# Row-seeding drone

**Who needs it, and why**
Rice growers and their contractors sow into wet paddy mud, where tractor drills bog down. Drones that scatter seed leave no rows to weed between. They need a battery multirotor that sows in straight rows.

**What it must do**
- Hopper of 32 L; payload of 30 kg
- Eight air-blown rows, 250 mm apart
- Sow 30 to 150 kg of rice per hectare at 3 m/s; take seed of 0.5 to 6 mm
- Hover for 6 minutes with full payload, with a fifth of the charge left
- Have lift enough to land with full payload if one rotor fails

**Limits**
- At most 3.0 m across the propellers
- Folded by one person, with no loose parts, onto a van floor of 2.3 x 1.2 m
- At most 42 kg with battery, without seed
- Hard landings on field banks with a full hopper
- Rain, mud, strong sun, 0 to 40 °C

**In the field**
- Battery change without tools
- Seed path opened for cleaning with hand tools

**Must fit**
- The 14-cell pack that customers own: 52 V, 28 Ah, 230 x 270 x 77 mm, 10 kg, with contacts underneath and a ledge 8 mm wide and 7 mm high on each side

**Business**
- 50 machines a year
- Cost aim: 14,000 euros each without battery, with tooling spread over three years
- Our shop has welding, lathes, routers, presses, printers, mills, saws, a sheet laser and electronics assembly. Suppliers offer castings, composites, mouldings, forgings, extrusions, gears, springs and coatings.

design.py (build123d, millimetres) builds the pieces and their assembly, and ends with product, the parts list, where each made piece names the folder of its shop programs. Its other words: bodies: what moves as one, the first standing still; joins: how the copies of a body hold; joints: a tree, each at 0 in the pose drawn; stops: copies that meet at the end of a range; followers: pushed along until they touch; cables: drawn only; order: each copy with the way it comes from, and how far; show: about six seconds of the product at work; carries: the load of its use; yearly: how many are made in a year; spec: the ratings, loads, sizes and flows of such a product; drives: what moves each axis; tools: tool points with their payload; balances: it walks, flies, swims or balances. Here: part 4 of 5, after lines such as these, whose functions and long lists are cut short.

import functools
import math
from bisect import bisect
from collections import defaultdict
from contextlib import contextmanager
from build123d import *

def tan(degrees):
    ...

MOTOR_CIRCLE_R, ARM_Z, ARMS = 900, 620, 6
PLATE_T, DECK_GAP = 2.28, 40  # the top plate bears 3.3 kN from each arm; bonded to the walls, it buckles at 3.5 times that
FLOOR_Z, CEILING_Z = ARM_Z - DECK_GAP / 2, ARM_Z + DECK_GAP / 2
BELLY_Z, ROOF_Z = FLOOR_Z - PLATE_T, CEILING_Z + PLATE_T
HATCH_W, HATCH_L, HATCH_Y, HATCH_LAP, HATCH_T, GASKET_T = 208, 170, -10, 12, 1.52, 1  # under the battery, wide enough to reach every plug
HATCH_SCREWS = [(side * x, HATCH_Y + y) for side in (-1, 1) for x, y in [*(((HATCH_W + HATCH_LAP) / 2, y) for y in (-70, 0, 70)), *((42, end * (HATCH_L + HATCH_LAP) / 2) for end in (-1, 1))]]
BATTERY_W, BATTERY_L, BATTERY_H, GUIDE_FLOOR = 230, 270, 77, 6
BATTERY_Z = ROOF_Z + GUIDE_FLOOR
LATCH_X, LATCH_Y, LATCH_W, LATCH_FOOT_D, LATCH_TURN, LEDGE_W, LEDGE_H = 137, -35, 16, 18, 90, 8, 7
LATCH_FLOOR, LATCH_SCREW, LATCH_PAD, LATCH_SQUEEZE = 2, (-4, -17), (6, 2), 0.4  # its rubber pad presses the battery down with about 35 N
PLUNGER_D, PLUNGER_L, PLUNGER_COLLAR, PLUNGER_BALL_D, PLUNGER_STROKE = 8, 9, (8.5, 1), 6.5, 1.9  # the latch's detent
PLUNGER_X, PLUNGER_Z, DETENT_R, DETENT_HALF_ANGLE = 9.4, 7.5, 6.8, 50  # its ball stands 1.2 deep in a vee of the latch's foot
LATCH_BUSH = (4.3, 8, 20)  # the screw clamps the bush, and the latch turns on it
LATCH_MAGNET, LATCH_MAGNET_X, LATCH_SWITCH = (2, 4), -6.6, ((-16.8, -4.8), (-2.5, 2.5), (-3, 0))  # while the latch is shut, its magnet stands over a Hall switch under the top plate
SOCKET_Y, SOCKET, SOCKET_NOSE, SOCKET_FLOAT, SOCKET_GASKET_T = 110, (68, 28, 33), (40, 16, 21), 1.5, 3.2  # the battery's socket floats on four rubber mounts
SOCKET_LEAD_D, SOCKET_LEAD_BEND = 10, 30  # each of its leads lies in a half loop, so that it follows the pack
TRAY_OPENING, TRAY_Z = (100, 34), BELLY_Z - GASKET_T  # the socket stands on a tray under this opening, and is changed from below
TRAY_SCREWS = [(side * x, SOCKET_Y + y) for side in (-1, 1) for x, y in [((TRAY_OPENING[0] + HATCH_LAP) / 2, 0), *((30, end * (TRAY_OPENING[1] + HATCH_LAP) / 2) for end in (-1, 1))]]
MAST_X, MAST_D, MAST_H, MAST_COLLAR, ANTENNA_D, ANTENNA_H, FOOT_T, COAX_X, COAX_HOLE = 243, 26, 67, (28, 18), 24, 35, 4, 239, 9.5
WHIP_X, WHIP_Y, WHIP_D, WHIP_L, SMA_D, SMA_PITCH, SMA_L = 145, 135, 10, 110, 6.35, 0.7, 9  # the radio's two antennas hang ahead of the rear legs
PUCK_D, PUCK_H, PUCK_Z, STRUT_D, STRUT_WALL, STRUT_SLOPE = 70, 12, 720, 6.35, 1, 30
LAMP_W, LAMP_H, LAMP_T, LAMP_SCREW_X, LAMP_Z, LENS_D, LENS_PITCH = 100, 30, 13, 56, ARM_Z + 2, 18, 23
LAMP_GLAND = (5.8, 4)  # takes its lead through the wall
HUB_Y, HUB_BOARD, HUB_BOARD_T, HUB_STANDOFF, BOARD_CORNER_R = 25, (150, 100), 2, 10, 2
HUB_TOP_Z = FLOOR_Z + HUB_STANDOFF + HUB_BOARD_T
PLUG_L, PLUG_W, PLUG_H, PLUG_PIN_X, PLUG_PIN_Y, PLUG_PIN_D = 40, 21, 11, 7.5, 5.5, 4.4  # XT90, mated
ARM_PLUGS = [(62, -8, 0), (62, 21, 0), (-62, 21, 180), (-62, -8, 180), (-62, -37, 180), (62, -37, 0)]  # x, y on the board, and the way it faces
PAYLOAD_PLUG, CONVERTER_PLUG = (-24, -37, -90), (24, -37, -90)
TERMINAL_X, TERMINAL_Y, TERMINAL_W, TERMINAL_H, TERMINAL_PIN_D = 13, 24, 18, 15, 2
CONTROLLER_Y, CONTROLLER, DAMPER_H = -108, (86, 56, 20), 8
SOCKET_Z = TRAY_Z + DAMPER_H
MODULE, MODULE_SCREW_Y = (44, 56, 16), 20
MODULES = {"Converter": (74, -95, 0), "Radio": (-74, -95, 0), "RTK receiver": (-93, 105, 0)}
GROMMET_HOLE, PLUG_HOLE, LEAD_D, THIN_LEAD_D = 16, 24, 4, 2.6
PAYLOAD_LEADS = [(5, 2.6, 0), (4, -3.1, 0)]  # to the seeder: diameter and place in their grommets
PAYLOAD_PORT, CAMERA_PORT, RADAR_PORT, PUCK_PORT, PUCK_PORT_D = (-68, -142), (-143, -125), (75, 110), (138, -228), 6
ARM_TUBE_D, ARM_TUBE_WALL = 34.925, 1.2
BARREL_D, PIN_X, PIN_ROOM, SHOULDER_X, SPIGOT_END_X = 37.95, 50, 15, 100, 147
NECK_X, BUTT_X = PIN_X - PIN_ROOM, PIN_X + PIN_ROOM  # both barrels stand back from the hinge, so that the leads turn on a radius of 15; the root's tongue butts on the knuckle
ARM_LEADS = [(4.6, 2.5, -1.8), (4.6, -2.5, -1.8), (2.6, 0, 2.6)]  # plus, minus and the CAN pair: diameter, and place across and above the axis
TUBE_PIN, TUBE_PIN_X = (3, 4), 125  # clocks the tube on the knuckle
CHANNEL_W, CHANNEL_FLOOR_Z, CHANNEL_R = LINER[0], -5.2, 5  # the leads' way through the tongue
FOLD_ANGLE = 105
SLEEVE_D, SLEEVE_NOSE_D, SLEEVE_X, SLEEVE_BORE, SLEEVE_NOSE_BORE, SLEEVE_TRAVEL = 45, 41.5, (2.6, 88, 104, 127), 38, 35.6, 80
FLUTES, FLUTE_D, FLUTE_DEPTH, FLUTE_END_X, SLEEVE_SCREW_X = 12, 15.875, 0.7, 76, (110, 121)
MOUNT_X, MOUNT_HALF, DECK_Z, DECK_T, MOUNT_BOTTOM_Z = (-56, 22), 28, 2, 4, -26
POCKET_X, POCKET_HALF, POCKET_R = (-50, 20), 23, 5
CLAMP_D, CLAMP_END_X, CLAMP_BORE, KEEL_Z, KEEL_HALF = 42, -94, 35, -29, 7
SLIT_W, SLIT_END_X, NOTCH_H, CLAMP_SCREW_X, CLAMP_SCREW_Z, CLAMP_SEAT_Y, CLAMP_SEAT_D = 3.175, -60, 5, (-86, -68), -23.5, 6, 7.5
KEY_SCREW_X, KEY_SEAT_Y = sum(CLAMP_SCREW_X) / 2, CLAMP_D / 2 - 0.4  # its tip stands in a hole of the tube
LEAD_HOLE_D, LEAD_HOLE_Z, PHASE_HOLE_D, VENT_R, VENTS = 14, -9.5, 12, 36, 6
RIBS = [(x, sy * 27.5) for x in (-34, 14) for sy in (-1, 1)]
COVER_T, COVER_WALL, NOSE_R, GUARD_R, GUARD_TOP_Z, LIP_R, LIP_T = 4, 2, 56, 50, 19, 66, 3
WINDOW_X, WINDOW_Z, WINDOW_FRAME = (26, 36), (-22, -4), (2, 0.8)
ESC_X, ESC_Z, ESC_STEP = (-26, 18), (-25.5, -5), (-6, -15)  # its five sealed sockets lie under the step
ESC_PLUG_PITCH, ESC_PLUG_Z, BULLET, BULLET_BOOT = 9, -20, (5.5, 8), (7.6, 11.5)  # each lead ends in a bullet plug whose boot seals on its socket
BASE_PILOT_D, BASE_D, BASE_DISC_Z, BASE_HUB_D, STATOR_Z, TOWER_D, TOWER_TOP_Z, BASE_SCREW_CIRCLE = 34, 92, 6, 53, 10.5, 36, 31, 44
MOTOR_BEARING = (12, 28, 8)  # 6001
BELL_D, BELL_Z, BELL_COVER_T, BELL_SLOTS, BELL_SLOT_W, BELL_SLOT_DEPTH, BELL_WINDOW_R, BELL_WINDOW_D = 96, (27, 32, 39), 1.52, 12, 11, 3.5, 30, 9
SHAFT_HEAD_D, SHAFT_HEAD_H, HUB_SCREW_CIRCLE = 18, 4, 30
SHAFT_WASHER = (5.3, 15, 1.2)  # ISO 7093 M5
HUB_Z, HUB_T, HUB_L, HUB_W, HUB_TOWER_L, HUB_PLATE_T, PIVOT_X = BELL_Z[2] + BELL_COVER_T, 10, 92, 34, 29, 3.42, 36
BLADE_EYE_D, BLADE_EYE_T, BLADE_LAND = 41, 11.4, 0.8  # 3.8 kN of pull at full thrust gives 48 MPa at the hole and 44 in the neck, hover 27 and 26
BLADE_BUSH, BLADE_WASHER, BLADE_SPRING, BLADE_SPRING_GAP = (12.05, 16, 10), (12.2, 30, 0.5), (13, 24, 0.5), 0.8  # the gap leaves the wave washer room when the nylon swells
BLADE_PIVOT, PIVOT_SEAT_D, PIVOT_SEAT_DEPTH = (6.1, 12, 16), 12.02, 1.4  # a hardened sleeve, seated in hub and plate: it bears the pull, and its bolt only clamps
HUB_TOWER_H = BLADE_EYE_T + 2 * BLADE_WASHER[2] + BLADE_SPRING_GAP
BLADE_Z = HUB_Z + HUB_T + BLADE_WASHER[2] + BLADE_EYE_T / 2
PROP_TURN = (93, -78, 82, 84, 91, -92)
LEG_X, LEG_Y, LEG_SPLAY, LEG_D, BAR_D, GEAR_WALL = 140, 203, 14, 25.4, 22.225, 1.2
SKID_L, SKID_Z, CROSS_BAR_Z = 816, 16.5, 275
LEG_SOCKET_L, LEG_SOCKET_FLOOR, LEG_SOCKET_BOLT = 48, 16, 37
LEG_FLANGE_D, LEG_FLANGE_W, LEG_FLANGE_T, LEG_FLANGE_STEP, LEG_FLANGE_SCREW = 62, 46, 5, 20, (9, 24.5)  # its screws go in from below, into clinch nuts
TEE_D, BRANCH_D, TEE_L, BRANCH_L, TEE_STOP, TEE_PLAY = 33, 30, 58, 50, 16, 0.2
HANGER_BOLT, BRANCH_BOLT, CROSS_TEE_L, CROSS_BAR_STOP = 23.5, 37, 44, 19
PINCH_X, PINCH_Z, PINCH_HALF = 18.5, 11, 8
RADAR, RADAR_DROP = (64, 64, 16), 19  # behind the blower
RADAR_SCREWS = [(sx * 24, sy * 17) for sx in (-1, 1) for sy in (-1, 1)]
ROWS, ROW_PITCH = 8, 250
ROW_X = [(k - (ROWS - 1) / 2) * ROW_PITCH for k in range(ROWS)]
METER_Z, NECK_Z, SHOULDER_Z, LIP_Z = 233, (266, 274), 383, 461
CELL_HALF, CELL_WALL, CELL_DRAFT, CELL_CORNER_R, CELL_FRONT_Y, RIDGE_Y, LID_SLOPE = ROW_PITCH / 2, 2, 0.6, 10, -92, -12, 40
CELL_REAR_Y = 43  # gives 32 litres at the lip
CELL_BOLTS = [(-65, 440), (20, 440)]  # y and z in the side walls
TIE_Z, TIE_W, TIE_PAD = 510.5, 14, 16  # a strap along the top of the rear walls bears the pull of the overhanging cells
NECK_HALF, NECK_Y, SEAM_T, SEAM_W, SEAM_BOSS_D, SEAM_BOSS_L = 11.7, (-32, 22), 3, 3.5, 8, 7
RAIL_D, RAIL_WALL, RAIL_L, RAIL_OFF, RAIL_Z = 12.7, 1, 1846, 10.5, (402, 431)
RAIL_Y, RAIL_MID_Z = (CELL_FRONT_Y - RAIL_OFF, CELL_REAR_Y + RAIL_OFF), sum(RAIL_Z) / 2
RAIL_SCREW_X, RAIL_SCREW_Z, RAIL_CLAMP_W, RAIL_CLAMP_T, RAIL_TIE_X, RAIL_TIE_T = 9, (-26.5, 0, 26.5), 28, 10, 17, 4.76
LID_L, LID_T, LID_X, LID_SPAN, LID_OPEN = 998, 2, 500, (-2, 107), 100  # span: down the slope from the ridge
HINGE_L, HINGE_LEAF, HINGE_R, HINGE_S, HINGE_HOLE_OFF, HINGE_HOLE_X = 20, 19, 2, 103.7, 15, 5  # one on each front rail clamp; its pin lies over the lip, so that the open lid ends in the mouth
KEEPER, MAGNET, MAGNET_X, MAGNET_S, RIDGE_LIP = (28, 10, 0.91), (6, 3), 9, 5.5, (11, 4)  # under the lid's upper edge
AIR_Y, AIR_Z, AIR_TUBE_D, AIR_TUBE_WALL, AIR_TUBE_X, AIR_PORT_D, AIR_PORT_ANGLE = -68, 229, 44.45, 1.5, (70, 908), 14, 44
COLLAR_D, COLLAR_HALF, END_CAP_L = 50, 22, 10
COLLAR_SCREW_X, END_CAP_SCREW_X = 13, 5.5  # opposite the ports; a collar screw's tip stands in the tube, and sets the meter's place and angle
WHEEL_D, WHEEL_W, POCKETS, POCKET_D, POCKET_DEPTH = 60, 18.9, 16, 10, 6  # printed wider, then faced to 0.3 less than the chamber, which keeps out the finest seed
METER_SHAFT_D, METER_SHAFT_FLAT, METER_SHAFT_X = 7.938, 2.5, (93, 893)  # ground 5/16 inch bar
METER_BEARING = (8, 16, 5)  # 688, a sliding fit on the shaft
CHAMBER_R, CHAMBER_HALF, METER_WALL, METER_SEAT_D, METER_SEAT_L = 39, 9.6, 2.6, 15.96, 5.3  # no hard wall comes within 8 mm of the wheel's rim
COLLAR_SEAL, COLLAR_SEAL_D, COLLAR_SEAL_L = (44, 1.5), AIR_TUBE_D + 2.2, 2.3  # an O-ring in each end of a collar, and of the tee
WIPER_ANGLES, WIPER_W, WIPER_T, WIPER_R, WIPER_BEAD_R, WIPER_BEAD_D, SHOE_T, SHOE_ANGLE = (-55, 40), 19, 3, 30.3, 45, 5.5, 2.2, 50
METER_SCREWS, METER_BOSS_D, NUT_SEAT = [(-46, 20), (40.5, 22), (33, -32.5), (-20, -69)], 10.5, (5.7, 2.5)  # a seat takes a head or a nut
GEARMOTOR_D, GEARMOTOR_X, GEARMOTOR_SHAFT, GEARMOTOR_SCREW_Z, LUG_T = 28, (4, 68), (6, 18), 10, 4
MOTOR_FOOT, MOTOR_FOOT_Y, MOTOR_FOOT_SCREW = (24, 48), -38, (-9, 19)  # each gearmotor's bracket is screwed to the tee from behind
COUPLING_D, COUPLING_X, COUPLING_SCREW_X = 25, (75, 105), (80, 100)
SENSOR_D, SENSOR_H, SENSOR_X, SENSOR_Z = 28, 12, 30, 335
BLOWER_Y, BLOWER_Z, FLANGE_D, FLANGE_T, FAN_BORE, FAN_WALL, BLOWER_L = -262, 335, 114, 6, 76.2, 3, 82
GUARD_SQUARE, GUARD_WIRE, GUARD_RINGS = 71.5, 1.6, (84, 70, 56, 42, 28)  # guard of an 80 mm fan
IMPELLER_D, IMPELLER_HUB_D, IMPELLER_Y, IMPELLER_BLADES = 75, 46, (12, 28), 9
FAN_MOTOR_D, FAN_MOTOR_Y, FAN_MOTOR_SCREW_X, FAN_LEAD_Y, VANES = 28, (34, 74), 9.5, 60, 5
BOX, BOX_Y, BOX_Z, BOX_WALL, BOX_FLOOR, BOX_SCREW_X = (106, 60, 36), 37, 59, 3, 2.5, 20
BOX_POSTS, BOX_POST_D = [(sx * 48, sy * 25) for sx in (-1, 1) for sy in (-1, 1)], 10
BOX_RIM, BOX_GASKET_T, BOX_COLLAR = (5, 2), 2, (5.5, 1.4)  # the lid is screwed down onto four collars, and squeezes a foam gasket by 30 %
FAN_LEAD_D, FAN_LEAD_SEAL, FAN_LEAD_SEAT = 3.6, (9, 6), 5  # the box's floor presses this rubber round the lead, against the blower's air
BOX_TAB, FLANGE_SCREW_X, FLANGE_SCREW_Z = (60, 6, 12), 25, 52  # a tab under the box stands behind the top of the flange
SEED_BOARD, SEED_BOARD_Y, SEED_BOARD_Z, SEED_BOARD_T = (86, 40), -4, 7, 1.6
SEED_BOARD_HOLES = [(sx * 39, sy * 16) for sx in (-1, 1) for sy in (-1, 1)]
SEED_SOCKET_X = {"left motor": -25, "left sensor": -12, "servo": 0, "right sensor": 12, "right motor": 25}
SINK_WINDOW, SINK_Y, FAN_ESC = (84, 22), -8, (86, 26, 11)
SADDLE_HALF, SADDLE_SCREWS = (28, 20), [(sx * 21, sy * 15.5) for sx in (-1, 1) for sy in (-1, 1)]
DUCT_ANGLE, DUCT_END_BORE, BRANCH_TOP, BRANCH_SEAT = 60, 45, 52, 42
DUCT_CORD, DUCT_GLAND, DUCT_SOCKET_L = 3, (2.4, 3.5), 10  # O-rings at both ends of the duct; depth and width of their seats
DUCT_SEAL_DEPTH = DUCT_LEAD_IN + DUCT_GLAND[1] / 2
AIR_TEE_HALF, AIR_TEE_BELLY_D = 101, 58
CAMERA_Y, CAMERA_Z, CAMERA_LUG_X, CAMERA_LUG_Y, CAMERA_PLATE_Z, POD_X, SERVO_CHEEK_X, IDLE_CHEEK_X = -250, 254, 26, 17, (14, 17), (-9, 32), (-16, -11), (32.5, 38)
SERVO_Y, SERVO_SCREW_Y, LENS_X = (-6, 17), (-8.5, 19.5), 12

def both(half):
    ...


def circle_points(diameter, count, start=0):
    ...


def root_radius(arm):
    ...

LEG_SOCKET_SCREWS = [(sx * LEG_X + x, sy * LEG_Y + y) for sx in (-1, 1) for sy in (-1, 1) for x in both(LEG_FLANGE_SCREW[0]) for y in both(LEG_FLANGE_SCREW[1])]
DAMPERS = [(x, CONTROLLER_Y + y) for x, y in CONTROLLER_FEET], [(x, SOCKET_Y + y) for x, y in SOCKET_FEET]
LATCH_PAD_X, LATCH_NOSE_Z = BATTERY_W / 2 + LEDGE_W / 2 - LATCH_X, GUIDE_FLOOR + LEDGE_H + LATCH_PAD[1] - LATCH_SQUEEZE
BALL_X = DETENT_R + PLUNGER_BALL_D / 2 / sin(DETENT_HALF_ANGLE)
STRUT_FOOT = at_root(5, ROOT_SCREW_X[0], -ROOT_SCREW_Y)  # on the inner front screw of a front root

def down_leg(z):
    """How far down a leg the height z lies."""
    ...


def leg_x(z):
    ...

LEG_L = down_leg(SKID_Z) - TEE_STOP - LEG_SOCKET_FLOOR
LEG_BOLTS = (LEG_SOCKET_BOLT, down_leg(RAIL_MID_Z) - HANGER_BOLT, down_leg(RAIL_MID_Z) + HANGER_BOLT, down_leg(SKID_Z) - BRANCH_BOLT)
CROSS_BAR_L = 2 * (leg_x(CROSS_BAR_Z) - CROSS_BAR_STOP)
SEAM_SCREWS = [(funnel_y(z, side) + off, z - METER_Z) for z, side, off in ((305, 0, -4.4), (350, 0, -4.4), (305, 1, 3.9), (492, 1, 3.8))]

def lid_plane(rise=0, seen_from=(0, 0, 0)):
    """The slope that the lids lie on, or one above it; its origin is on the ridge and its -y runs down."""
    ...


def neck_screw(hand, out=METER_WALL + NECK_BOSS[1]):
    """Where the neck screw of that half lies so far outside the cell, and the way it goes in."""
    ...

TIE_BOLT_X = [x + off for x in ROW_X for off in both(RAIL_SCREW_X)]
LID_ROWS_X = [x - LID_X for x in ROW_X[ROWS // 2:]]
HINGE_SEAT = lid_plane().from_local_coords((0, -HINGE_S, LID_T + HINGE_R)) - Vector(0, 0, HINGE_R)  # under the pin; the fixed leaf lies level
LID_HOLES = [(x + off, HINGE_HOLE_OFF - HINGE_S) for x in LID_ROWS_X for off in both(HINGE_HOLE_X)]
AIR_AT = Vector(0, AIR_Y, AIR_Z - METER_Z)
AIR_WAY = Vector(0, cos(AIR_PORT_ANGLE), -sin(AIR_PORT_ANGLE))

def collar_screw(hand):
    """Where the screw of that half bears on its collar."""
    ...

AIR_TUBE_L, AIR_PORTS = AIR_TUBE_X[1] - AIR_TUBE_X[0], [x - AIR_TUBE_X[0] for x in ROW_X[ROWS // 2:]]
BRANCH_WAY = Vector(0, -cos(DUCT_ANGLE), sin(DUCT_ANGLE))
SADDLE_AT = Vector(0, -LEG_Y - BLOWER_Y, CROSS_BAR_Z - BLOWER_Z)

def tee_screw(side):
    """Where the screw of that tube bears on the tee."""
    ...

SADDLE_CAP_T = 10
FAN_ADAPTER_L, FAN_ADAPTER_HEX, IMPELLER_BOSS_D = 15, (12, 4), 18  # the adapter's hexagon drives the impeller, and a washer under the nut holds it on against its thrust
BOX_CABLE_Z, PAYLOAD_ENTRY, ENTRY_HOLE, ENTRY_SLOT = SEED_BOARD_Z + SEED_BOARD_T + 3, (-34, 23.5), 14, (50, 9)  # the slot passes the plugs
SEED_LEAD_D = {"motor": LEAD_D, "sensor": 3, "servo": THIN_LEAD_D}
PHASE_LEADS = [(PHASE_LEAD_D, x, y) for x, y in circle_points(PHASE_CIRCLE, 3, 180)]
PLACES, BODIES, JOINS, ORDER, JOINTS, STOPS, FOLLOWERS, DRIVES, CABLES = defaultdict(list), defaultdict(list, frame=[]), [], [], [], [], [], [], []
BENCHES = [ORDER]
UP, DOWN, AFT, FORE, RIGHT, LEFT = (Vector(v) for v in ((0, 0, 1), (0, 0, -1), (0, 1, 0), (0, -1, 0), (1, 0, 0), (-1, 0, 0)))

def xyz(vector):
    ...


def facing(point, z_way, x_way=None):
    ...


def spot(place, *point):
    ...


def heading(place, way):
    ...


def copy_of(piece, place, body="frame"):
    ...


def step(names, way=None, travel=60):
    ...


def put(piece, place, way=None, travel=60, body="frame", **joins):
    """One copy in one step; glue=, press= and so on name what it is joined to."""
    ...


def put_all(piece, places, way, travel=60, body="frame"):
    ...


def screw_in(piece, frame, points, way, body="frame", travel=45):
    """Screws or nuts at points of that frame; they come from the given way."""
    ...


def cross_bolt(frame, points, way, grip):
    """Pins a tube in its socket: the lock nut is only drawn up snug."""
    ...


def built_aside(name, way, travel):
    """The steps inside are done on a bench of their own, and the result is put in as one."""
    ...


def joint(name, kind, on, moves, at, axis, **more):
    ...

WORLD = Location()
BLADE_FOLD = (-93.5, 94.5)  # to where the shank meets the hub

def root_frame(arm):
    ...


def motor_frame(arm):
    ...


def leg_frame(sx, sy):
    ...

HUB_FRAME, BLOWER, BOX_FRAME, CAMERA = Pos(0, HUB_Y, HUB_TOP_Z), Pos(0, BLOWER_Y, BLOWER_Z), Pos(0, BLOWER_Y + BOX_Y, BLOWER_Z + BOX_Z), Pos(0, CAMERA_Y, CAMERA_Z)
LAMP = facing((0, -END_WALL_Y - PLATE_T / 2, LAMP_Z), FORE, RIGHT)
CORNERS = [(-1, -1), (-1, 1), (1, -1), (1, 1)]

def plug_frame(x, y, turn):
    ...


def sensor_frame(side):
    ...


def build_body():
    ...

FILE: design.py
def build_belly():
    """What wears or breaks first goes onto the closed body from below. The socket's leads pass its opening, and are clamped through the hatch."""
    for corner in CORNERS:
        put("Leg socket", leg_frame(*corner), DOWN)
    screw_in("Screw M4x10", Pos(0, 0, BELLY_Z - LEG_FLANGE_T), LEG_SOCKET_SCREWS, DOWN)
    underside = Pos(0, 0, TRAY_Z - PLATE_T)
    with built_aside("battery socket", DOWN, 80):
        socket = put("Battery socket", Pos(0, SOCKET_Y, SOCKET_Z))
        put("Socket gasket", Pos(0, SOCKET_Y, SOCKET_Z + SOCKET[2]), UP, 30, glue=socket)
        put_all("Damper", [Pos(*foot, TRAY_Z) for foot in DAMPERS[1]], DOWN, 20)
        tray = put("Socket tray", underside * Pos(0, SOCKET_Y, 0), DOWN, 20)
        screw_in("Screw M3x6", underside, DAMPERS[1], DOWN)
        put("Tray gasket", Pos(0, SOCKET_Y, TRAY_Z), UP, 70, glue=tray)
    screw_in("Screw M3x8", underside, TRAY_SCREWS, DOWN)


def build_drive(arm):
    """Mount, motor and controller of one arm."""
    frame, link, rotor = motor_frame(arm), f"arm {arm + 1}", f"rotor {arm + 1}"
    mount = put("Motor mount", frame, body=link)
    put("Cable bush", frame * facing((POCKET_X[0], 0, LEAD_HOLE_Z), RIGHT), heading(frame, RIGHT), 12, link, glue=mount)
    with built_aside(f"stator {arm + 1}", UP, 40):
        base = put("Motor base", frame, body=link)
        for z, way in ((0, DOWN), (TOWER_TOP_Z - MOTOR_BEARING[2], UP)):
            rings = copy_of("Motor bearing outer", frame * Pos(0, 0, z), link), copy_of("Motor bearing inner", frame * Pos(0, 0, z), rotor)
            step(rings, way, 20)
            JOINS.append([rings[0], base, "press"])
            if not z:
                put("Bearing spacer", frame * Pos(0, 0, MOTOR_BEARING[2]), UP, 40, rotor)
        coils = put("Stator", frame, UP, 40, link, glue=base)
    screw_in("Screw M4x12", frame * Pos(0, 0, DECK_Z - DECK_T), circle_points(BASE_SCREW_CIRCLE, 4, 45), DOWN, link)
    turned_frame = frame * Rot(0, 0, PROP_TURN[arm])
    put("Shim", turned_frame * Pos(0, 0, TOWER_TOP_Z), UP, 20, rotor)
    with built_aside(f"bell {arm + 1}", UP, 60):
        bell = put("Motor bell", turned_frame, body=rotor)
        magnets = put("Magnet ring", turned_frame, DOWN, 20, rotor, glue=bell)
        put("Motor shaft", turned_frame, UP, 50, rotor, press=bell)
    put("Shaft washer", turned_frame * Pos(0, 0, -SHAFT_WASHER[2]), DOWN, 40, rotor)
    screw_in("Screw M5x10", turned_frame, [(0, 0, -SHAFT_WASHER[2])], DOWN, rotor)
    put("Phase bush", frame * Pos(-VENT_R, 0, DECK_Z - DECK_T), DOWN, 40, link, glue=mount)
    with built_aside(f"controller {arm + 1}", DOWN, 40):
        controller = put("Motor controller", frame, body=link)
        plugs = put_all("Bullet plug", [frame * facing((ESC_STEP[0], k * ESC_PLUG_PITCH, ESC_PLUG_Z), RIGHT) for k in range(-2, 3)], heading(frame, LEFT), 30, link)
        JOINS.extend([plug, controller, "press"] for plug in plugs)
    JOINS.append([controller, mount, "glue"])  # heat-conducting silicone, which peels for a repair
    with built_aside(f"mount cover {arm + 1}", DOWN, 60):
        cover = put("Mount cover", frame, body=link)
        put("Position lamp", frame, UP, 50, link, glue=cover)
    screw_in("Screw M3x10", frame * Pos(0, 0, MOUNT_BOTTOM_Z - COVER_T), RIBS, DOWN, link)
    joint(rotor, "hinge", link, rotor, frame.position, UP)
    DRIVES.append({"joint": rotor, "by": [coils, magnets], "rated": 4.5, "peak": 8, "speed": 4500 * 6})  # hover: 111 N and 4.2 N m at 3,000 r/min; 207 N and 7.9 N m at 4,100
    return mount


def build_arm(arm):
    frame, link, lock = root_frame(arm), f"arm {arm + 1}", f"sleeve {arm + 1}"
    out, across, root = heading(frame, RIGHT), heading(frame, AFT), f"Arm root-{arm + 1}"
    put("Sleeve seal", frame * facing((SLEEVE_X[0] / 2, 0, 0), RIGHT), out, 80)
    with built_aside(f"arm tube {arm + 1}", out, 40):
        knuckle = put("Arm knuckle", frame, body=link)
        put("Cable liner", frame * facing((BUTT_X, 0, 0), RIGHT), -out, 60, link, glue=knuckle)
        tube = put("Short arm tube" if arm % 3 else "Long arm tube", frame * facing((SHOULDER_X, 0, 0), RIGHT, AFT), out, 70, link, glue=knuckle)
        put("Tube pin", frame * facing((TUBE_PIN_X, ARM_TUBE_D / 2, 0), FORE), across, 15, link, glue=knuckle)
    for side in (-1, 1):
        put("Hinge pin", frame * facing((PIN_X, side * (CHANNEL_W / 2 + 0.2), 0), AFT * side), across * side, 30, link, press=knuckle)
    sleeve = put("Lock sleeve", frame, out, 600, lock)
    screw_in("Screw M3x4", frame, [(x, 0, -ARM_TUBE_D / 2 - 4) for x in SLEEVE_SCREW_X], DOWN, lock)
    with built_aside(f"drive {arm + 1}", out, 60):
        mount = build_drive(arm)
    screw_in("Screw M3x5", motor_frame(arm), [(KEY_SCREW_X, KEY_SEAT_Y, 0)], AFT, link)
    screw_in("Clamp screw", motor_frame(arm), [(x, CLAMP_SEAT_Y, CLAMP_SCREW_Z) for x in CLAMP_SCREW_X], AFT, link)
    JOINS.append([mount, tube, "clamp"])
    # Folded, the arm leans 15 degrees past upright on its stop, and the catch springs into the ear behind it
    joint(f"fold {arm + 1}", "hinge", "frame", link, spot(frame, PIN_X, 0, 0), -across, range=[0, FOLD_ANGLE], after={f"{lock}.slide": SLEEVE_TRAVEL}, holds_by=[f"Catch pin-{arm + 1}", knuckle])
    # The sleeve is captive on the arm. With its two small screws slack it leaves the root's thread after 9 turns, and is slid back to free the hinge
    run = MOTOR_CIRCLE_R + CLAMP_END_X - root_radius(arm) - SLEEVE_X[3]
    joint(lock, "turn-slide", link, lock, frame.position, out, range=[0, run], holds_by=[sleeve, root])
    STOPS.extend([{"joint": f"{lock}.slide", "at": 0, "between": [sleeve, knuckle]}, {"joint": f"{lock}.slide", "at": run, "between": [sleeve, mount]}])
    STOPS.extend({"joint": f"fold {arm + 1}", "at": angle, "between": [knuckle, root]} for angle in (0, FOLD_ANGLE))


def build_propeller(arm):
    frame, rotor, hand = motor_frame(arm) * Rot(0, 0, PROP_TURN[arm]), f"rotor {arm + 1}", (-1) ** arm
    put("Bell cover", frame * Pos(0, 0, BELL_Z[2]), UP, 30, rotor)
    top, pivots = HUB_Z + HUB_T + HUB_TOWER_H, [frame * Rot(0, 0, turn) * Pos(PIVOT_X, 0, BLADE_Z) for turn in (0, 180)]
    with built_aside(f"propeller {arm + 1}", UP, 60):
        hub = put("Propeller hub", frame * Pos(0, 0, HUB_Z), body=rotor)
        for x in both(PIVOT_X):
            put("Blade pivot", frame * Pos(x, 0, HUB_Z + HUB_T - PIVOT_SEAT_DEPTH), UP, 20, rotor, glue=hub)
        washers = put_all("Blade washer", [pivot * Pos(0, 0, -BLADE_EYE_T / 2 - BLADE_WASHER[2]) for pivot in pivots], UP, 20, rotor)
        for pivot, washer_, letter in zip(pivots, washers, "ab"):
            name = f"blade {arm + 1}{letter}"
            blade = put("Blade CCW" if hand > 0 else "Blade CW", pivot, UP, 50, name)
            put("Blade bush", pivot * Pos(0, 0, -BLADE_BUSH[2] / 2), UP, 20, name, glue=blade)
            joint(name, "hinge", rotor, name, pivot.position, UP * hand, range=list(BLADE_FOLD), holds_by=[washer_, blade])
        put_all("Blade washer", [pivot * Pos(0, 0, BLADE_EYE_T / 2) for pivot in pivots], UP, 20, rotor)
        put_all("Blade spring", [pivot * Pos(0, 0, BLADE_EYE_T / 2 + BLADE_WASHER[2]) for pivot in pivots], UP, 20, rotor)  # sets the friction, however tight the bolt
        put("Hub plate", frame * Pos(0, 0, top), UP, 20, rotor)
        screw_in("Blade bolt", frame, [(x, 0, top + HUB_PLATE_T) for x in both(PIVOT_X)], UP, rotor)
    screw_in("Screw M4x35", frame * Pos(0, 0, top + HUB_PLATE_T), circle_points(HUB_SCREW_CIRCLE, 4, 45), UP, rotor)


def shaft_body(side):
    return "left meters" if side < 0 else "right meters"


def build_meter(x):
    """One meter, threaded part by part onto air tube and shaft from their outer ends."""
    frame, side = Pos(x, 0, METER_Z), int(math.copysign(1, x))
    out, run, body, halves = RIGHT * side, AIR_TUBE_X[1] + 40 - abs(x), shaft_body(side), {}

    def fit_half(hand):
        if hand < 0:
            halves[hand] = put("Meter left half", frame, out, run)
            return
        with built_aside(f"meter half {ROW_X.index(x) + 1}", out, run):
            halves[hand] = put("Meter right half", frame)
            seat = frame * facing((CHAMBER_HALF + METER_SEAT_L - METER_BEARING[2], 0, 0), RIGHT)
            rings = copy_of("Meter bearing outer", seat), copy_of("Meter bearing inner", seat, body)
            step(rings, LEFT, 30)
            JOINS.append([rings[0], halves[hand], "press"])

    seal = lambda way: put("Collar seal", frame * facing(AIR_AT + way * (COLLAR_HALF - COLLAR_SEAL_L / 2), RIGHT), out, run + COLLAR_HALF)
    seal(-out)
    fit_half(-side)
    put("Meter wheel", frame * facing((-WHEEL_W / 2, 0, 0), RIGHT, AFT), out, run, body)
    for angle in WIPER_ANGLES:
        put("Wiper", frame * Rot(-angle, 0, 0) * facing((0, 0, 0), RIGHT * angle, AFT * angle), out, 30, glue=halves[-side])  # a dab of silicone, which peels
    put("Venturi", frame, out, 30)
    fit_half(side)
    seal(out)
    grip = SEAM_BOSS_L - NUT_SEAT[1]
    put_all("Lock nut M3", [frame * facing((-side * grip, y, z), -out, AFT) for y, z in METER_SCREWS], -out, 20)
    screw_in("Meter screw", frame, [(side * grip, y, z) for y, z in METER_SCREWS], out)
    screw_in("Tapping screw 2.9x9.5", frame, [collar_screw(hand) for hand in halves], -AIR_WAY)
    put("Nozzle", frame, DOWN, 30, snap=list(halves.values()))


def build_air_boom():
    """Tee, air tubes, meters and their drives."""
    put("Air tee", tee := Pos(0, AIR_Y, AIR_Z))
    for side in (-1, 1):
        out, body = RIGHT * side, shaft_body(side)
        along = lambda x: facing((side * x, 0, METER_Z), out, AFT * side)  # every flat faces up
        face = Pos(side * GEARMOTOR_X[1], 0, METER_Z) * Rot(0, 90 - 90 * side, 0)
        with built_aside(f"{body} drive", AFT, 50):
            put("Motor bracket", face)
            motor = copy_of("Gearmotor", along(GEARMOTOR_X[1]) * Rot(0, 0, 90)), copy_of("Gearmotor shaft", along(GEARMOTOR_X[1]), body)
            step(motor, -out, 50)
            screw_in("Screw M3x8", face, [(LUG_T, 0, z) for z in both(GEARMOTOR_SCREW_Z)], RIGHT)
            put("Coupling", along(COUPLING_X[0]), out, 30, body)
        screw_in("Tapping screw 2.9x13", face, [(MOTOR_FOOT_SCREW[0], MOTOR_FOOT_Y + LUG_T, z) for z in both(MOTOR_FOOT_SCREW[1])], AFT, travel=60)
        put("Air tube", facing((side * AIR_TUBE_X[0], AIR_Y, AIR_Z), out, AIR_WAY), out, 50)
        put("Collar seal", tee * facing(out * (AIR_TEE_HALF - COLLAR_SEAL_L / 2), RIGHT), out, AIR_TUBE_L)
        screw_in("Tapping screw 2.9x9.5", tee, [tee_screw(side)], -AIR_WAY)
        put("Meter shaft", along(METER_SHAFT_X[0]), out, 30, body)
        flats = GEARMOTOR_SHAFT[0] / 2 - 0.5, METER_SHAFT_FLAT
        screw_in("Set screw", WORLD, [(side * x, 0, METER_Z + flat + 10) for x, flat in zip(COUPLING_SCREW_X, flats)], UP, body)
        for x in sorted((x for x in ROW_X if x * side > 0), key=abs):
            build_meter(x)
        end = facing((side * AIR_TUBE_X[1], AIR_Y, AIR_Z), out, AIR_WAY)
        put("End cap", end, out, 30)
        screw_in("Tapping screw 2.9x6.5", end, [(-AIR_TUBE_D / 2, 0, -END_CAP_SCREW_X)], LEFT)
        joint(body, "hinge", "frame", body, (side * ROW_PITCH / 2, 0, METER_Z), LEFT)
        DRIVES.append({"joint": body, "by": list(motor), "rated": 1.5, "peak": 3, "speed": 100 * 6})


def build_rails(side):
    """The front (0) or rear (1) pair of rails with their hangers, and the clamps that hold them to the cells. The hangers' slow epoxy cures on the legs, which set them."""
    out, y = AFT * (2 * side - 1), RAIL_Y[side]
    turn = Rot(0, 0, 180 * side)
    with built_aside("rear rails" if side else "front rails", out, 40):
        rail = lambda z: facing((-RAIL_L / 2, y, z), RIGHT)
        lower, riders = put("Rail", rail(RAIL_Z[0])), []
        if not side:
            put("Centre stop", Pos(0, y, RAIL_MID_Z), RIGHT, RAIL_L / 2 + 30)
        for way in (LEFT, RIGHT):
            if not side:
                riders.append(put("Rail tie", facing(way * (RAIL_TIE_X - RAIL_TIE_T / 2) + Vector(0, y, RAIL_MID_Z), way, UP), way, RAIL_L / 2))
            riders.append(put("Rail block", Pos(way * leg_x(RAIL_MID_Z) + Vector(0, y, RAIL_MID_Z)) * turn, way, RAIL_L / 2))
        upper = put("Rail", rail(RAIL_Z[1]), RIGHT, RAIL_L, glue=riders)
        JOINS.extend([lower, rider, "glue"] for rider in riders)
        for tube, z in zip((lower, upper), RAIL_Z):
            for way in (LEFT, RIGHT):
                put("Rail plug", facing(way * RAIL_L / 2 + Vector(0, y, z), way), way, 20, press=tube)
        if not side:
            screw_in("Tapping screw 2.9x6.5", WORLD, [(0, y - RAIL_D / 2 - 6.5, z) for z in RAIL_Z], FORE)
        for sx, link in zip((-1, 1), (rider for rider in riders if "block" in rider)):
            stub = put("Rear stub" if side else "Front stub", facing(Vector(sx * leg_x(RAIL_MID_Z), y, RAIL_MID_Z) + out * RAIL_CLAMP_T, out), out, 40, glue=link)
            leg = leg_frame(sx, out.Y)
            put("Hanger tee", facing(spot(leg, 0, 0, -down_leg(RAIL_MID_Z)), heading(leg, UP), (-out).cross(heading(leg, UP))), out, 50, glue=stub)
    frames = [Pos(x, y, RAIL_MID_Z) * turn for x in ROW_X]
    clamps = put_all("Rear rail clamp" if side else "Front rail clamp", frames, out, 30)
    screw_in("Tapping screw 2.9x19", WORLD, [spot(frame, x, -RAIL_CLAMP_T, z) for frame in frames for x in both(RAIL_SCREW_X) for z in ((0,) if side else RAIL_SCREW_Z)], out)
    return clamps


def build_lid(side, magnet, clamp):
    """It swings forward past upright and lies on the clamps' horns. Its lower edge then stands over the lip, so that seed slides down it into the open cells."""
    body, plane = "left lid" if side < 0 else "right lid", Pos(side * LID_X, 0, 0) * lid_plane().location
    normal, hinges = heading(plane, UP), [plane * Pos(x, -HINGE_S, LID_T) for x in LID_ROWS_X]
    with built_aside(body, UP, 60):
        lid = put("Lid", plane, body=body)
        keepers = put_all("Lid keeper", [plane * Pos(x, -MAGNET_S, 0) for x in LID_ROWS_X], -normal, 20, body)
        JOINS.extend([keeper, lid, "glue"] for keeper in keepers)
        for hinge in hinges:
            step([copy_of("Hinge fixed leaf", Pos(HINGE_SEAT + RIGHT * hinge.position.X)), copy_of("Hinge lid leaf", hinge, body)], normal, 20)
        screw_in("Screw M3x8", plane * Pos(0, 0, LID_T + 1), LID_HOLES, UP, body)
        screw_in("Lock nut M3", plane, LID_HOLES, DOWN, body)
    screw_in("Tapping screw 2.9x6.5", Pos(HINGE_SEAT), [(side * LID_X + x, -HINGE_HOLE_OFF, 1) for x, _ in LID_HOLES], UP)
    joint(body, "hinge", "frame", body, spot(plane, 0, -HINGE_S, LID_T + HINGE_R), RIGHT, range=[0, LID_OPEN], holds_by=[magnet, keepers[0]])
    STOPS.extend([{"joint": body, "at": 0, "between": [keepers[0], magnet]}, {"joint": body, "at": LID_OPEN, "between": [lid, clamp]}])

def build_blower():
    housing = put("Blower housing", BLOWER)
    nose = BLOWER * facing((0, FAN_MOTOR_Y[0], 0), FORE, RIGHT)
    motor = copy_of("Fan motor", nose), copy_of("Fan motor shaft", nose, "fan")
    step(motor, AFT, 90)
    screw_in("Screw M3x8", nose, [(x, 0, 3) for x in both(FAN_MOTOR_SCREW_X)], UP)
    with built_aside("impeller", FORE, 40):
        seat = nose * Pos(0, 0, FAN_MOTOR_Y[0] - IMPELLER_Y[1])
        put("Impeller adapter", seat, AFT, 20, "fan", glue=put("Impeller", seat, body="fan"))
    put("Shaft washer", seat * Pos(0, 0, FAN_ADAPTER_L), FORE, 20, "fan")
    screw_in("Lock nut M5", BLOWER, [(0, IMPELLER_Y[1] - FAN_ADAPTER_L - SHAFT_WASHER[2], 0)], FORE, "fan")
    put("Fan guard", BLOWER * facing((0, 0, 0), FORE, RIGHT), FORE, 20)
    screw_in("Tapping screw 2.9x9.5", BLOWER, [(x, -GUARD_WIRE, z) for x in both(GUARD_SQUARE / 2) for z in both(GUARD_SQUARE / 2)], FORE)
    put("Fan lead seal", BLOWER * Pos(0, FAN_LEAD_Y, BOX_Z - FAN_LEAD_SEAT), UP, 20)
    with built_aside("control box", UP, 30):
        box = put("Control box", BOX_FRAME)
        for piece, (x, z) in (("Cable entry", (0, BOX_CABLE_Z)), ("Box grommet", PAYLOAD_ENTRY)):
            put(piece, BOX_FRAME * facing((x, BOX[1] / 2 - BOX_WALL, z), AFT, RIGHT), AFT, 20, snap=box)
    screw_in("Tapping screw 2.9x9.5", BOX_FRAME, [(x, 0, BOX_FLOOR) for x in both(BOX_SCREW_X)], UP, travel=60)
    screw_in("Tapping screw 2.9x13", BLOWER, [(x, 0, FLANGE_SCREW_Z) for x in both(FLANGE_SCREW_X)], FORE)
    board = BOX_FRAME * Pos(0, SEED_BOARD_Y, SEED_BOARD_Z)
    put("Seeding board", board, UP, 50)
    screw_in("Tapping screw 2.2x6.5", board * Pos(0, 0, SEED_BOARD_T), SEED_BOARD_HOLES, UP, travel=60)
    put("Box gasket", BOX_FRAME * Pos(0, 0, BOX[2] - BOX_COLLAR[1]), UP, 20, glue=box)
    with built_aside("box lid", UP, 30):
        lid = put("Box lid", BOX_FRAME * Pos(0, 0, BOX[2]))
        put("Fan controller", BOX_FRAME * Pos(0, SINK_Y, BOX[2]), DOWN, 20, glue=lid)
    screw_in("Tapping screw 2.9x9.5", BOX_FRAME * Pos(0, 0, BOX[2] + BOX_FLOOR), BOX_POSTS, UP)
    bracket = put("Camera bracket", CAMERA, DOWN, 30)
    screw_in("Tapping screw 2.9x9.5", CAMERA, [(x, CAMERA_LUG_Y, CAMERA_PLATE_Z[0]) for x in both(CAMERA_LUG_X)], DOWN)
    with built_aside("camera", DOWN, 40):
        pod = put("Camera pod", CAMERA, body="camera")
        put("Camera", CAMERA * Pos(LENS_X, 0, 0), AFT, 40, "camera", glue=pod)
    put("Pod pin", CAMERA * facing((IDLE_CHEEK_X[1], 0, 0), LEFT), RIGHT, 20, glue=bracket)
    servo = copy_of("Servo", CAMERA), copy_of("Servo shaft", CAMERA, "camera")
    step(servo, LEFT, 50)
    screw_in("Tapping screw 2.2x6.5", CAMERA, [(SERVO_CHEEK_X[0] - 2, y, 0) for y in SERVO_SCREW_Y], LEFT)
    put("Fan seal", BLOWER * facing((0, BLOWER_L - DUCT_SOCKET_L + DUCT_SEAL_DEPTH, 0), AFT), AFT, 20)
    put("Blower duct", BLOWER * Pos(0, BLOWER_L, 0), AFT, 20)
    joint("fan", "hinge", "frame", "fan", spot(BLOWER, 0, IMPELLER_Y[1], 0), FORE)
    joint("camera", "hinge", "frame", "camera", CAMERA.position, RIGHT, range=[0, 90])
    DRIVES.append({"joint": "fan", "by": list(motor), "rated": 0.15, "peak": 0.25, "speed": 30000 * 6})
    DRIVES.append({"joint": "camera", "by": list(servo), "rated": 0.08, "peak": 0.18, "speed": 300})
    return housing


def build_seeder():
    """The cells are bolted wall to wall and to the tie, so that the hopper is one beam on its rails. Cells, meters, air tubes and lids are of one plastic, and grow alike in the sun."""
    build_air_boom()
    cells, magnets = {}, []
    for k, x in enumerate(ROW_X):
        frame = Pos(x, 0, METER_Z)
        with built_aside(f"cell {k + 1}", UP, 320):
            left = put("Cell left half", frame)
            right = put("Cell right half", frame, RIGHT, 30, glue=left)
            screw_in("Tapping screw 2.9x13", frame, [(SEAM_BOSS_L, y, z) for y, z in SEAM_SCREWS], RIGHT)
            magnets.append(put("Lid magnet", lid_plane().location * Pos(x + MAGNET_X, -MAGNET_S, -MAGNET[1]), lid_plane().z_dir, 10, glue=right))
        cells[x] = left, right
    for seat, way in map(neck_screw, (-1, 1)):
        screw_in("Tapping screw 2.9x9.5", WORLD, [Vector(x, 0, METER_Z) + Vector(seat) for x in ROW_X], -Vector(way))
    inner, end = CELL_HALF - CELL_WALL, ROW_X[-1] + CELL_HALF
    heads, nuts = [-end] + [x + inner for x in ROW_X], [x - inner for x in ROW_X] + [end]  # in the end walls the bolts only close the holes
    for y, z in CELL_BOLTS:
        for piece, places, way in (("Screw M5x12", heads, LEFT), ("Lock nut M5", nuts, RIGHT)):  # through the cells' mouths
            names = [copy_of(piece, facing((x, y, z), way)) for x in places]
            BENCHES[-1].append({"put": names, "path": [xyz(way * 25), xyz(lid_plane().from_local_coords((0, -LID_SPAN[1] / 2, 0)) - Vector(0, y, z)), xyz(UP * 80)]})
    put("Hopper tie", facing((0, CELL_REAR_Y + SEAM_W, TIE_Z), AFT, RIGHT), AFT, 20)
    screw_in("Screw M5x16", WORLD, [(x, CELL_REAR_Y - CELL_WALL - RAIL_SCREW_X * tan(CELL_DRAFT), TIE_Z) for x in TIE_BOLT_X], FORE)
    screw_in("Lock nut M5", WORLD, [(x, CELL_REAR_Y + SEAM_W + PLATE_T, TIE_Z) for x in TIE_BOLT_X], AFT, travel=25)
    for side in (-1, 1):
        put("Level sensor", sensor_frame(side), heading(sensor_frame(side), UP), 30, glue=cells[side * ROW_PITCH / 2][side < 0])
    clamps = build_rails(0)
    build_rails(1)
    for side, row in ((-1, 0), (1, ROWS // 2)):
        build_lid(side, magnets[row], clamps[row])


def build_gear():
    """The left legs go in first; seeder and cross bars slide up them; the right legs are pushed up through all three."""
    down = {corner: heading(leg_frame(*corner), DOWN) for corner in CORNERS}
    legs, tees, bars = {}, {}, {}
    fit_leg = lambda corner: put("Leg", leg_frame(*corner) * Pos(0, 0, -LEG_SOCKET_FLOOR - LEG_L), down[corner], 600)
    for corner in CORNERS[:2]:
        legs[corner] = fit_leg(corner)
    with built_aside("seeder", down[-1, -1], 560):
        build_seeder()
    for sy in (-1, 1):
        centre = Pos(0, sy * LEG_Y, CROSS_BAR_Z)
        with built_aside("front cross bar" if sy < 0 else "rear cross bar", down[-1, sy], 300):
            bars[sy] = put("Cross bar", centre * facing((-CROSS_BAR_L / 2, 0, 0), RIGHT, DOWN))
            if sy > 0:
                put("Radar bracket", centre, RIGHT, CROSS_BAR_L / 2 + 40, glue=bars[sy])
                put("Radar", centre * Pos(0, 0, -RADAR_DROP - RADAR[2]), DOWN, 20)
                screw_in("Screw M3x8", centre * Pos(0, 0, 3 - RADAR_DROP), RADAR_SCREWS, UP)
            for sx in (-1, 1):
                tees[sx, sy] = put("Cross tee", leg_frame(sx, sy) * Pos(0, 0, -down_leg(CROSS_BAR_Z)), RIGHT * sx, 50)
            cross_bolt(centre, [(x, 0, 0) for x in both(leg_x(CROSS_BAR_Z) - BRANCH_BOLT)], AFT * sy, BRANCH_D)
    for corner in CORNERS[2:]:
        legs[corner] = fit_leg(corner)
    put("Branch seal", facing(Vector(0, AIR_Y, AIR_Z) + BRANCH_WAY * (BRANCH_SEAT + DUCT_SEAL_DEPTH), BRANCH_WAY), BRANCH_WAY, 20)
    with built_aside("blower", BRANCH_WAY, 60):  # the duct is only plugged in at both ends, and the saddle's clamp keeps it there
        housing = build_blower()
    cap = put("Saddle cap", BLOWER * Pos(SADDLE_AT), DOWN, 30)
    screw_in("Tapping screw 2.9x19", BLOWER * Pos(SADDLE_AT), [(x, y, -SADDLE_CAP_T) for x, y in SADDLE_SCREWS], DOWN)
    JOINS.extend([half, bars[-1], "clamp"] for half in (cap, housing))
    for sx in (-1, 1):
        feet = [facing(spot(leg_frame(sx, sy), 0, 0, -down_leg(SKID_Z)), AFT, -down[sx, sy]) for sy in (-1, 1)]
        with built_aside("left skid" if sx < 0 else "right skid", down[sx, 1], 60):
            put("Skid", feet[0] * Pos(0, 0, LEG_Y - SKID_L / 2))
            for foot, way in zip(feet, (FORE, AFT)):
                put("Skid tee", foot, way, 260)
                cross_bolt(foot, [(0, 0, 0)], AFT * sx, TEE_D)
    for (sx, sy), leg in legs.items():
        frame = leg_frame(sx, sy)
        outward = AFT * (sx * sy)
        cross_bolt(frame, [(0, 0, -s) for s in LEG_BOLTS[:3]], outward, TEE_D)
        cross_bolt(frame, [(0, 0, -LEG_BOLTS[3])], outward, TEE_D - 0.6)
        screw_in("Tapping screw 2.9x16", frame, [(PINCH_X, -PINCH_HALF, z - down_leg(CROSS_BAR_Z)) for z in both(PINCH_Z)], FORE)
        JOINS.append([tees[sx, sy], leg, "clamp"])


def build_battery():
    """The hatch goes on when all leads are plugged in."""
    put("Hatch gasket", Pos(0, HATCH_Y, ROOF_Z), UP, 30, glue="Top plate-1")
    put("Hatch", Pos(0, HATCH_Y, ROOF_Z + GASKET_T), UP, 30)
    screw_in("Screw M3x8", Pos(0, 0, ROOF_Z + GASKET_T + HATCH_T), HATCH_SCREWS, UP)
    pack = copy_of("Battery", Pos(0, 0, BATTERY_Z), "battery")
    step([pack, copy_of("Battery handle", Pos(0, 0, BATTERY_Z + BATTERY_H), "battery")], UP, 120)
    latches = {"left latch": -1, "right latch": 1}
    for name, side in latches.items():
        frame = Pos(side * LATCH_X, LATCH_Y, ROOF_Z) * Rot(0, 0, 90 - 90 * side)
        detent, out = f"{name} ball", heading(frame, RIGHT)
        with built_aside(f"{name} base", UP, 30):
            base = put("Latch base", frame)
            case, ball = copy_of("Plunger case", frame * facing((PLUNGER_X, 0, PLUNGER_Z), RIGHT)), copy_of("Plunger ball", frame * Pos(BALL_X, 0, PLUNGER_Z), detent)
            step([case, ball], -out, 12)
            JOINS.append([case, base, "glue"])
        screw_in("Screw M3x8", frame * Pos(0, 0, LATCH_FLOOR), [LATCH_SCREW], UP)
        put("Latch bush", frame, UP, 30)
        with built_aside(name, UP, 40):
            latch = put("Battery latch", frame, body=name)
            put("Latch pad", frame * Pos(LATCH_PAD_X, 0, LATCH_NOSE_Z), DOWN, 10, name, glue=latch)
            put("Latch magnet", frame * Pos(LATCH_MAGNET_X, 0, LATCH_FLOOR + 0.2), DOWN, 10, name, glue=latch)
        put("Latch washer", frame * Pos(0, 0, LATCH_BUSH[2]), UP, 30)
        screw_in("Screw M4x35", frame, [(0, 0, LATCH_BUSH[2] + 1)], UP)
        joint(name, "hinge", "frame", name, frame.position, UP, range=[0, LATCH_TURN], holds_by=[ball, latch])
        STOPS.extend({"joint": name, "at": angle, "between": [latch, base]} for angle in (0, LATCH_TURN))
        sunk = BALL_X - PLUNGER_X
        joint(detent, "slide", "frame", detent, spot(frame, BALL_X, 0, PLUNGER_Z), out, range=[PLUNGER_BALL_D / 2 - sunk - PLUNGER_STROKE, PLUNGER_BALL_D / 2 - sunk])
        FOLLOWERS.append({"joint": detent, "between": [ball, latch], "toward": -1})
    joint("battery", "slide", "frame", "battery", (0, 0, BATTERY_Z), UP, range=[0, 60], comes_out=True, holds_by="hand", after=dict.fromkeys(latches, LATCH_TURN))
    STOPS.append({"joint": "battery", "at": 0, "between": [pack, "Battery guide-1"]})


build_body()
build_belly()
for arm_number in range(ARMS):
    build_arm(arm_number)
build_gear()
for arm_number in range(ARMS):
    build_propeller(arm_number)
build_battery()


# ================================================================ wiring
def cable(d, colour, *route, start="frame", bend=None):
    """A cable along straight runs with round corners. A name among the points changes the body that carries it."""
    points, body = [], start
    for item in route:
        if isinstance(item, str):
            body = item
        else:
            points.append((body, Vector(item)))
    ways = [(b[1] - a[1]).normalized() for a, b in zip(points, points[1:])]
    through = [[points[0][0], xyz(points[0][1]), xyz(ways[0])]]
    for (body, corner), before, after in zip(points[1:], ways, ways[1:]):
        back = (bend or 3.4 * d) * tan(before.get_angle(after) / 2)
        ends = [(corner - before * back, before), (corner + after * back, after)] if back > 0.3 else [(corner, after)]
        through += [[body, xyz(point), xyz(way)] for point, way in ends]
    CABLES.append({"d": d, "finish": f"{colour} rubber", "through": through + [[points[-1][0], xyz(points[-1][1]), xyz(ways[-1])]]})


SLACK = [(0, 0), *((18 + 32 * k, 10 * (-1) ** k) for k in range(7)), (228, 0)]  # folding shortens the way by 12 mm, which this wave in the tube takes up


def wire_arm(arm):
    """They are fed in from the hatch, bullet plugs first."""
    root, motor, plug, link = root_frame(arm), motor_frame(arm), plug_frame(*ARM_PLUGS[arm]), f"arm {arm + 1}"
    (sx, sy), boot_x = (math.copysign(1, v) for v in ARM_PLUGS[arm][:2]), ESC_STEP[0] - BULLET_BOOT[1]
    for (d, across, up), colour in zip(ARM_LEADS, ("red", "black", "grey")):
        start = spot(plug, PLUG_L, across, PLUG_H / 2 + up)
        if arm % 3:
            lane = sx * 121 - sy * across
            approach = [Vector(lane, start.Y, start.Z), Vector(lane, sy * 165, ARM_Z + up), spot(root, -74, across, up)]
        else:
            approach = [start + RIGHT * sx * 20, spot(root, -110, across, up)]
        slack = [spot(root, SPIGOT_END_X + 14 + x, across, up + z) for x, z in SLACK]
        pole, z = math.copysign(2 * ESC_PLUG_PITCH, across), LEAD_HOLE_Z + up
        if across:
            end = [(POCKET_X[0] + 6, across, z), (boot_x - 6, pole, ESC_PLUG_Z), (boot_x, pole, ESC_PLUG_Z)]
        else:
            end = [(POCKET_X[0] + 5, 0, z), (ESC_X[0] - 6, 14, z), (ESC_X[0], 14, z)]  # round the phase leads
        hinge = [spot(root, NECK_X - 5, across, up), link, spot(root, BUTT_X + 5, across, up)]
        cable(d, colour, start, *approach, *hinge, *slack, spot(motor, CLAMP_END_X - 30, across, up),
              spot(motor, MOUNT_X[0] - 14, across, z), *(spot(motor, *point) for point in end), bend=14.5 if across else 12)
    for k, (d, x, y) in zip((0, -1, 1), PHASE_LEADS):
        route = [(x - VENT_R, y, STATOR_Z - 2), (x - VENT_R, y, ESC_PLUG_Z), *((boot_x - back, k * ESC_PLUG_PITCH, ESC_PLUG_Z) for back in (3.2, 0))]
        cable(d, "black", *(spot(motor, *point) for point in route), start=link, bend=12.2)
    cable(2.4, "black", spot(motor, ESC_X[1], 0, MOUNT_BOTTOM_Z + 2.6), spot(motor, WINDOW_X[0] - 1, 0, MOUNT_BOTTOM_Z + 2.6), start=link)


def wire_body():
    top, high = FLOOR_Z + MODULE[2], CEILING_Z - 5
    (converter_x, module_y, _), (radio_x, _, _), (rtk_x, rtk_y, _) = MODULES.values()
    side, end = MODULE[0] / 2, MODULE[1] / 2
    for sx, colour in ((-1, "black"), (1, "red")):
        terminal = spot(HUB_FRAME, sx * (TERMINAL_X + TERMINAL_W / 2), TERMINAL_Y, TERMINAL_H / 2)
        x, z = sx * (SOCKET[0] / 2 + SOCKET_LEAD_BEND + 0.5), terminal.Z
        cable(SOCKET_LEAD_D, colour, (sx * SOCKET[0] / 2, SOCKET_Y, z), (x, SOCKET_Y, z), (x, terminal.Y, z), terminal, bend=SOCKET_LEAD_BEND)
    feed = spot(plug_frame(*CONVERTER_PLUG), PLUG_L, 0, PLUG_H / 2)
    cable(4, "black", feed, (feed.X, module_y + end - 7, feed.Z), (converter_x - side, module_y + end - 7, top - 5))
    edge, rear, z = HUB_Y - HUB_BOARD[1] / 2, CONTROLLER_Y + CONTROLLER[1] / 2, HUB_TOP_Z + 4
    cable(5, "grey", (0, edge, z), (0, edge - 14, z), (0, (edge + rear) / 2 - 2, z + 8), (0, rear + 10, z), (0, rear, z))
    cable(3, "red", (converter_x - side, module_y, top - 3), (CONTROLLER[0] / 2, module_y, top - 3))
    cable(3, "grey", (radio_x + side, module_y, top - 3), (-CONTROLLER[0] / 2, module_y, top - 3))
    enters = lambda x: [(x, rear + 16, high - 1), (x, rear + 8, high - 9), (x, rear, high - 9)]
    face = SOCKET_Y - SOCKET[1] / 2
    cable(THIN_LEAD_D, "black", (0, face, 624), (0, face - 8, 624), (0, face - 26, high - 1), *enters(0))  # from the thermistors on the socket's contacts
    for sx in (-1, 1):
        switch_x = LATCH_X + LATCH_SWITCH[0][0]
        cable(2, "black", (sx * switch_x, LATCH_Y, CEILING_Z - 1.5), (sx * (switch_x - 12), LATCH_Y, CEILING_Z - 1.5), (sx * 33, -48, high - 1), *enters(sx * 33))
    cable(3, "grey", (-8, rear, 622), (-8, rear + 28, 622), (-8, -30, high), (rtk_x + 6, 30, high), (rtk_x + 6, rtk_y - end + 8, high), (rtk_x + 6, rtk_y - end + 8, top))
    cable(3, "black", (converter_x - 10, module_y - end, top - 6), (converter_x - 10, -134, top - 6), (45, -146, LAMP_Z), (0, -146, LAMP_Z), spot(LAMP, 0, 0, -LAMP_GLAND[1]))
    for sx in (-1, 1):
        port = rtk_x + sx * 12, rtk_y
        cable(2.6, "black", (*port, top), (*port, high + 3.3), (sx * 124, 56 - sx * 7, high + 3.3), (sx * 190, 12, high - 6), (sx * COAX_X, 0, high - 6), (sx * COAX_X, 0, ROOF_Z + 18), (sx * MAST_X, 0, ROOF_Z + 40), (sx * MAST_X, 0, ROOF_Z + MAST_H - 9.5))
        port, lane = (radio_x + sx * 6 - 10, module_y + 22), (sx * (WHIP_X + 5), -62)
        cable(2.6, "black", (*port, top), (*port, high - 7), (port[0] + sx * 20, lane[1] + 6, high - 8), (*lane, high - 6), (lane[0], WHIP_Y - 35, high - 6), (sx * WHIP_X, WHIP_Y, high - 6), (sx * WHIP_X, WHIP_Y, BELLY_Z + SMA_L))
    strut_y = STRUT_FOOT[1] + 7
    cable(THIN_LEAD_D, "black", (CONTROLLER[0] / 2, CONTROLLER_Y - 20, 623), (80, CONTROLLER_Y - 20, 623), (PUCK_PORT[0] - 8, -160, high - 6), (*PUCK_PORT, high - 6), (*PUCK_PORT, ROOF_Z + 12), (STRUT_FOOT[0] - 26, strut_y, ROOF_Z + 16),
          (48, strut_y, PUCK_Z - 19), (16, STRUT_FOOT[1] + PUCK_D / 2 + 14, PUCK_Z - 2), (0, STRUT_FOOT[1] + PUCK_D / 2 + 9, PUCK_Z + 4), (0, STRUT_FOOT[1] + PUCK_D / 2, PUCK_Z + 4))
    cable(LEAD_D, "#e6c22a", (8, rear, 622), (8, rear + 28, 622), (8, -30, high), (RADAR_PORT[0], 60, high), (*RADAR_PORT, high), (*RADAR_PORT, BELLY_Z - 18), (135, RADAR_PORT[1], BELLY_Z - 22), (70, RADAR_PORT[1] + 10, 500),
          (0, RADAR_PORT[1] + 20, 330), (0, LEG_Y - RADAR[1] / 2 - 25, CROSS_BAR_Z - RADAR_DROP - 8), (0, LEG_Y - RADAR[1] / 2, CROSS_BAR_Z - RADAR_DROP - 8))
    pod = CAMERA.position + Vector(LENS_X, 10, -5)
    cable(LEAD_D, "black", (radio_x - 12, module_y - 12, top), (radio_x - 12, module_y - 12, high - 2), (*CAMERA_PORT, high - 2), (*CAMERA_PORT, BELLY_Z - 19), (-118, -200, 572), (-148, -198, 440), (-138, -226, 330), (-72, -228, 256),
          (-30, -212, 246), (pod.X, -208, 246), "camera", pod + AFT * 10, pod)


def wire_seeder():
    x, z = PAYLOAD_ENTRY
    feed, port, high = spot(plug_frame(*PAYLOAD_PLUG), PLUG_L, 0, PLUG_H / 2), Vector(*PAYLOAD_PORT, 0), CEILING_Z - 7
    (converter_x, module_y, _), rear = MODULES["Converter"], BOX[1] / 2
    loop = [(rear + 62, z + 36), (rear + 62, z - 14), (rear + 36, z - 14), (rear + 16, z), (rear - 5, z)]  # the leads dip, so that rain drips off before the box
    drop = lambda off: [port + (off, 0, high), port + (off, 0, BELLY_Z - 23), (port.X + off, -208, 570), (port.X + off, -208, 500),  # round the front of the lids' swing
                        *(spot(BOX_FRAME, x + off, *point) for point in loop)]
    (fan_d, fan_off, _), (board_d, board_off, _) = PAYLOAD_LEADS
    cable(fan_d, "black", feed, feed + FORE * 16, (port.X + fan_off, -74, high - 1), *drop(fan_off), spot(BOX_FRAME, x + fan_off, SINK_Y + FAN_ESC[1] / 2, BOX[2] - 8))
    cable(board_d, "black", (converter_x, module_y + 15, FLOOR_Z + MODULE[2]), (converter_x, module_y + 15, high + 4.7), (port.X + board_off, module_y + 15, high + 4.7), *drop(board_off),
          spot(BOX_FRAME, x + board_off, 8, z - 2), spot(BOX_FRAME, x + board_off, -2, SEED_BOARD_Z + 9))
    cable(2, "grey", spot(BOX_FRAME, 30, -10, SEED_BOARD_Z + 8), spot(BOX_FRAME, 30, -10, BOX[2] - FAN_ESC[2]))
    lead_y = FAN_LEAD_Y - BOX_Y
    cable(FAN_LEAD_D, "black", spot(BLOWER, 0, FAN_LEAD_Y, FAN_MOTOR_D / 2), spot(BOX_FRAME, 0, lead_y, 4), spot(BOX_FRAME, 5.5, lead_y, 13), spot(BOX_FRAME, 5.5, lead_y, BOX[2] - 7), spot(BOX_FRAME, 5.5, SINK_Y + FAN_ESC[1] / 2, BOX[2] - 7))
    leaves = lambda name, run=22: [spot(BOX_FRAME, SEED_SOCKET_X[name], y, BOX_CABLE_Z) for y in (SEED_BOARD_Y + SEED_BOARD[1] / 2, rear + run)]
    for sx, name in ((-1, "left"), (1, "right")):
        cable(SEED_LEAD_D["motor"], "black", *leaves(f"{name} motor"), (sx * 16, -120, 362), (sx * 16, -50, 322), (sx * 16, 0, 300), (sx * 16, 0, METER_Z + GEARMOTOR_D / 2))
        sensor = spot(sensor_frame(sx), 0, 0, SENSOR_H / 2) + LEFT * sx * SENSOR_D / 2
        cable(SEED_LEAD_D["sensor"], "black", *leaves(f"{name} sensor"), (sx * 7, -120, 364), (sx * 7, -40, 345), (sx * 12, sensor.Y, sensor.Z), sensor)
    servo = CAMERA.position + Vector(-36, 6, 0)
    cable(SEED_LEAD_D["servo"], "black", *leaves("servo", 12), (-54, -180, 384), (-56, -176, 330), (-56, -228, 300), (-56, servo.Y, servo.Z), servo)
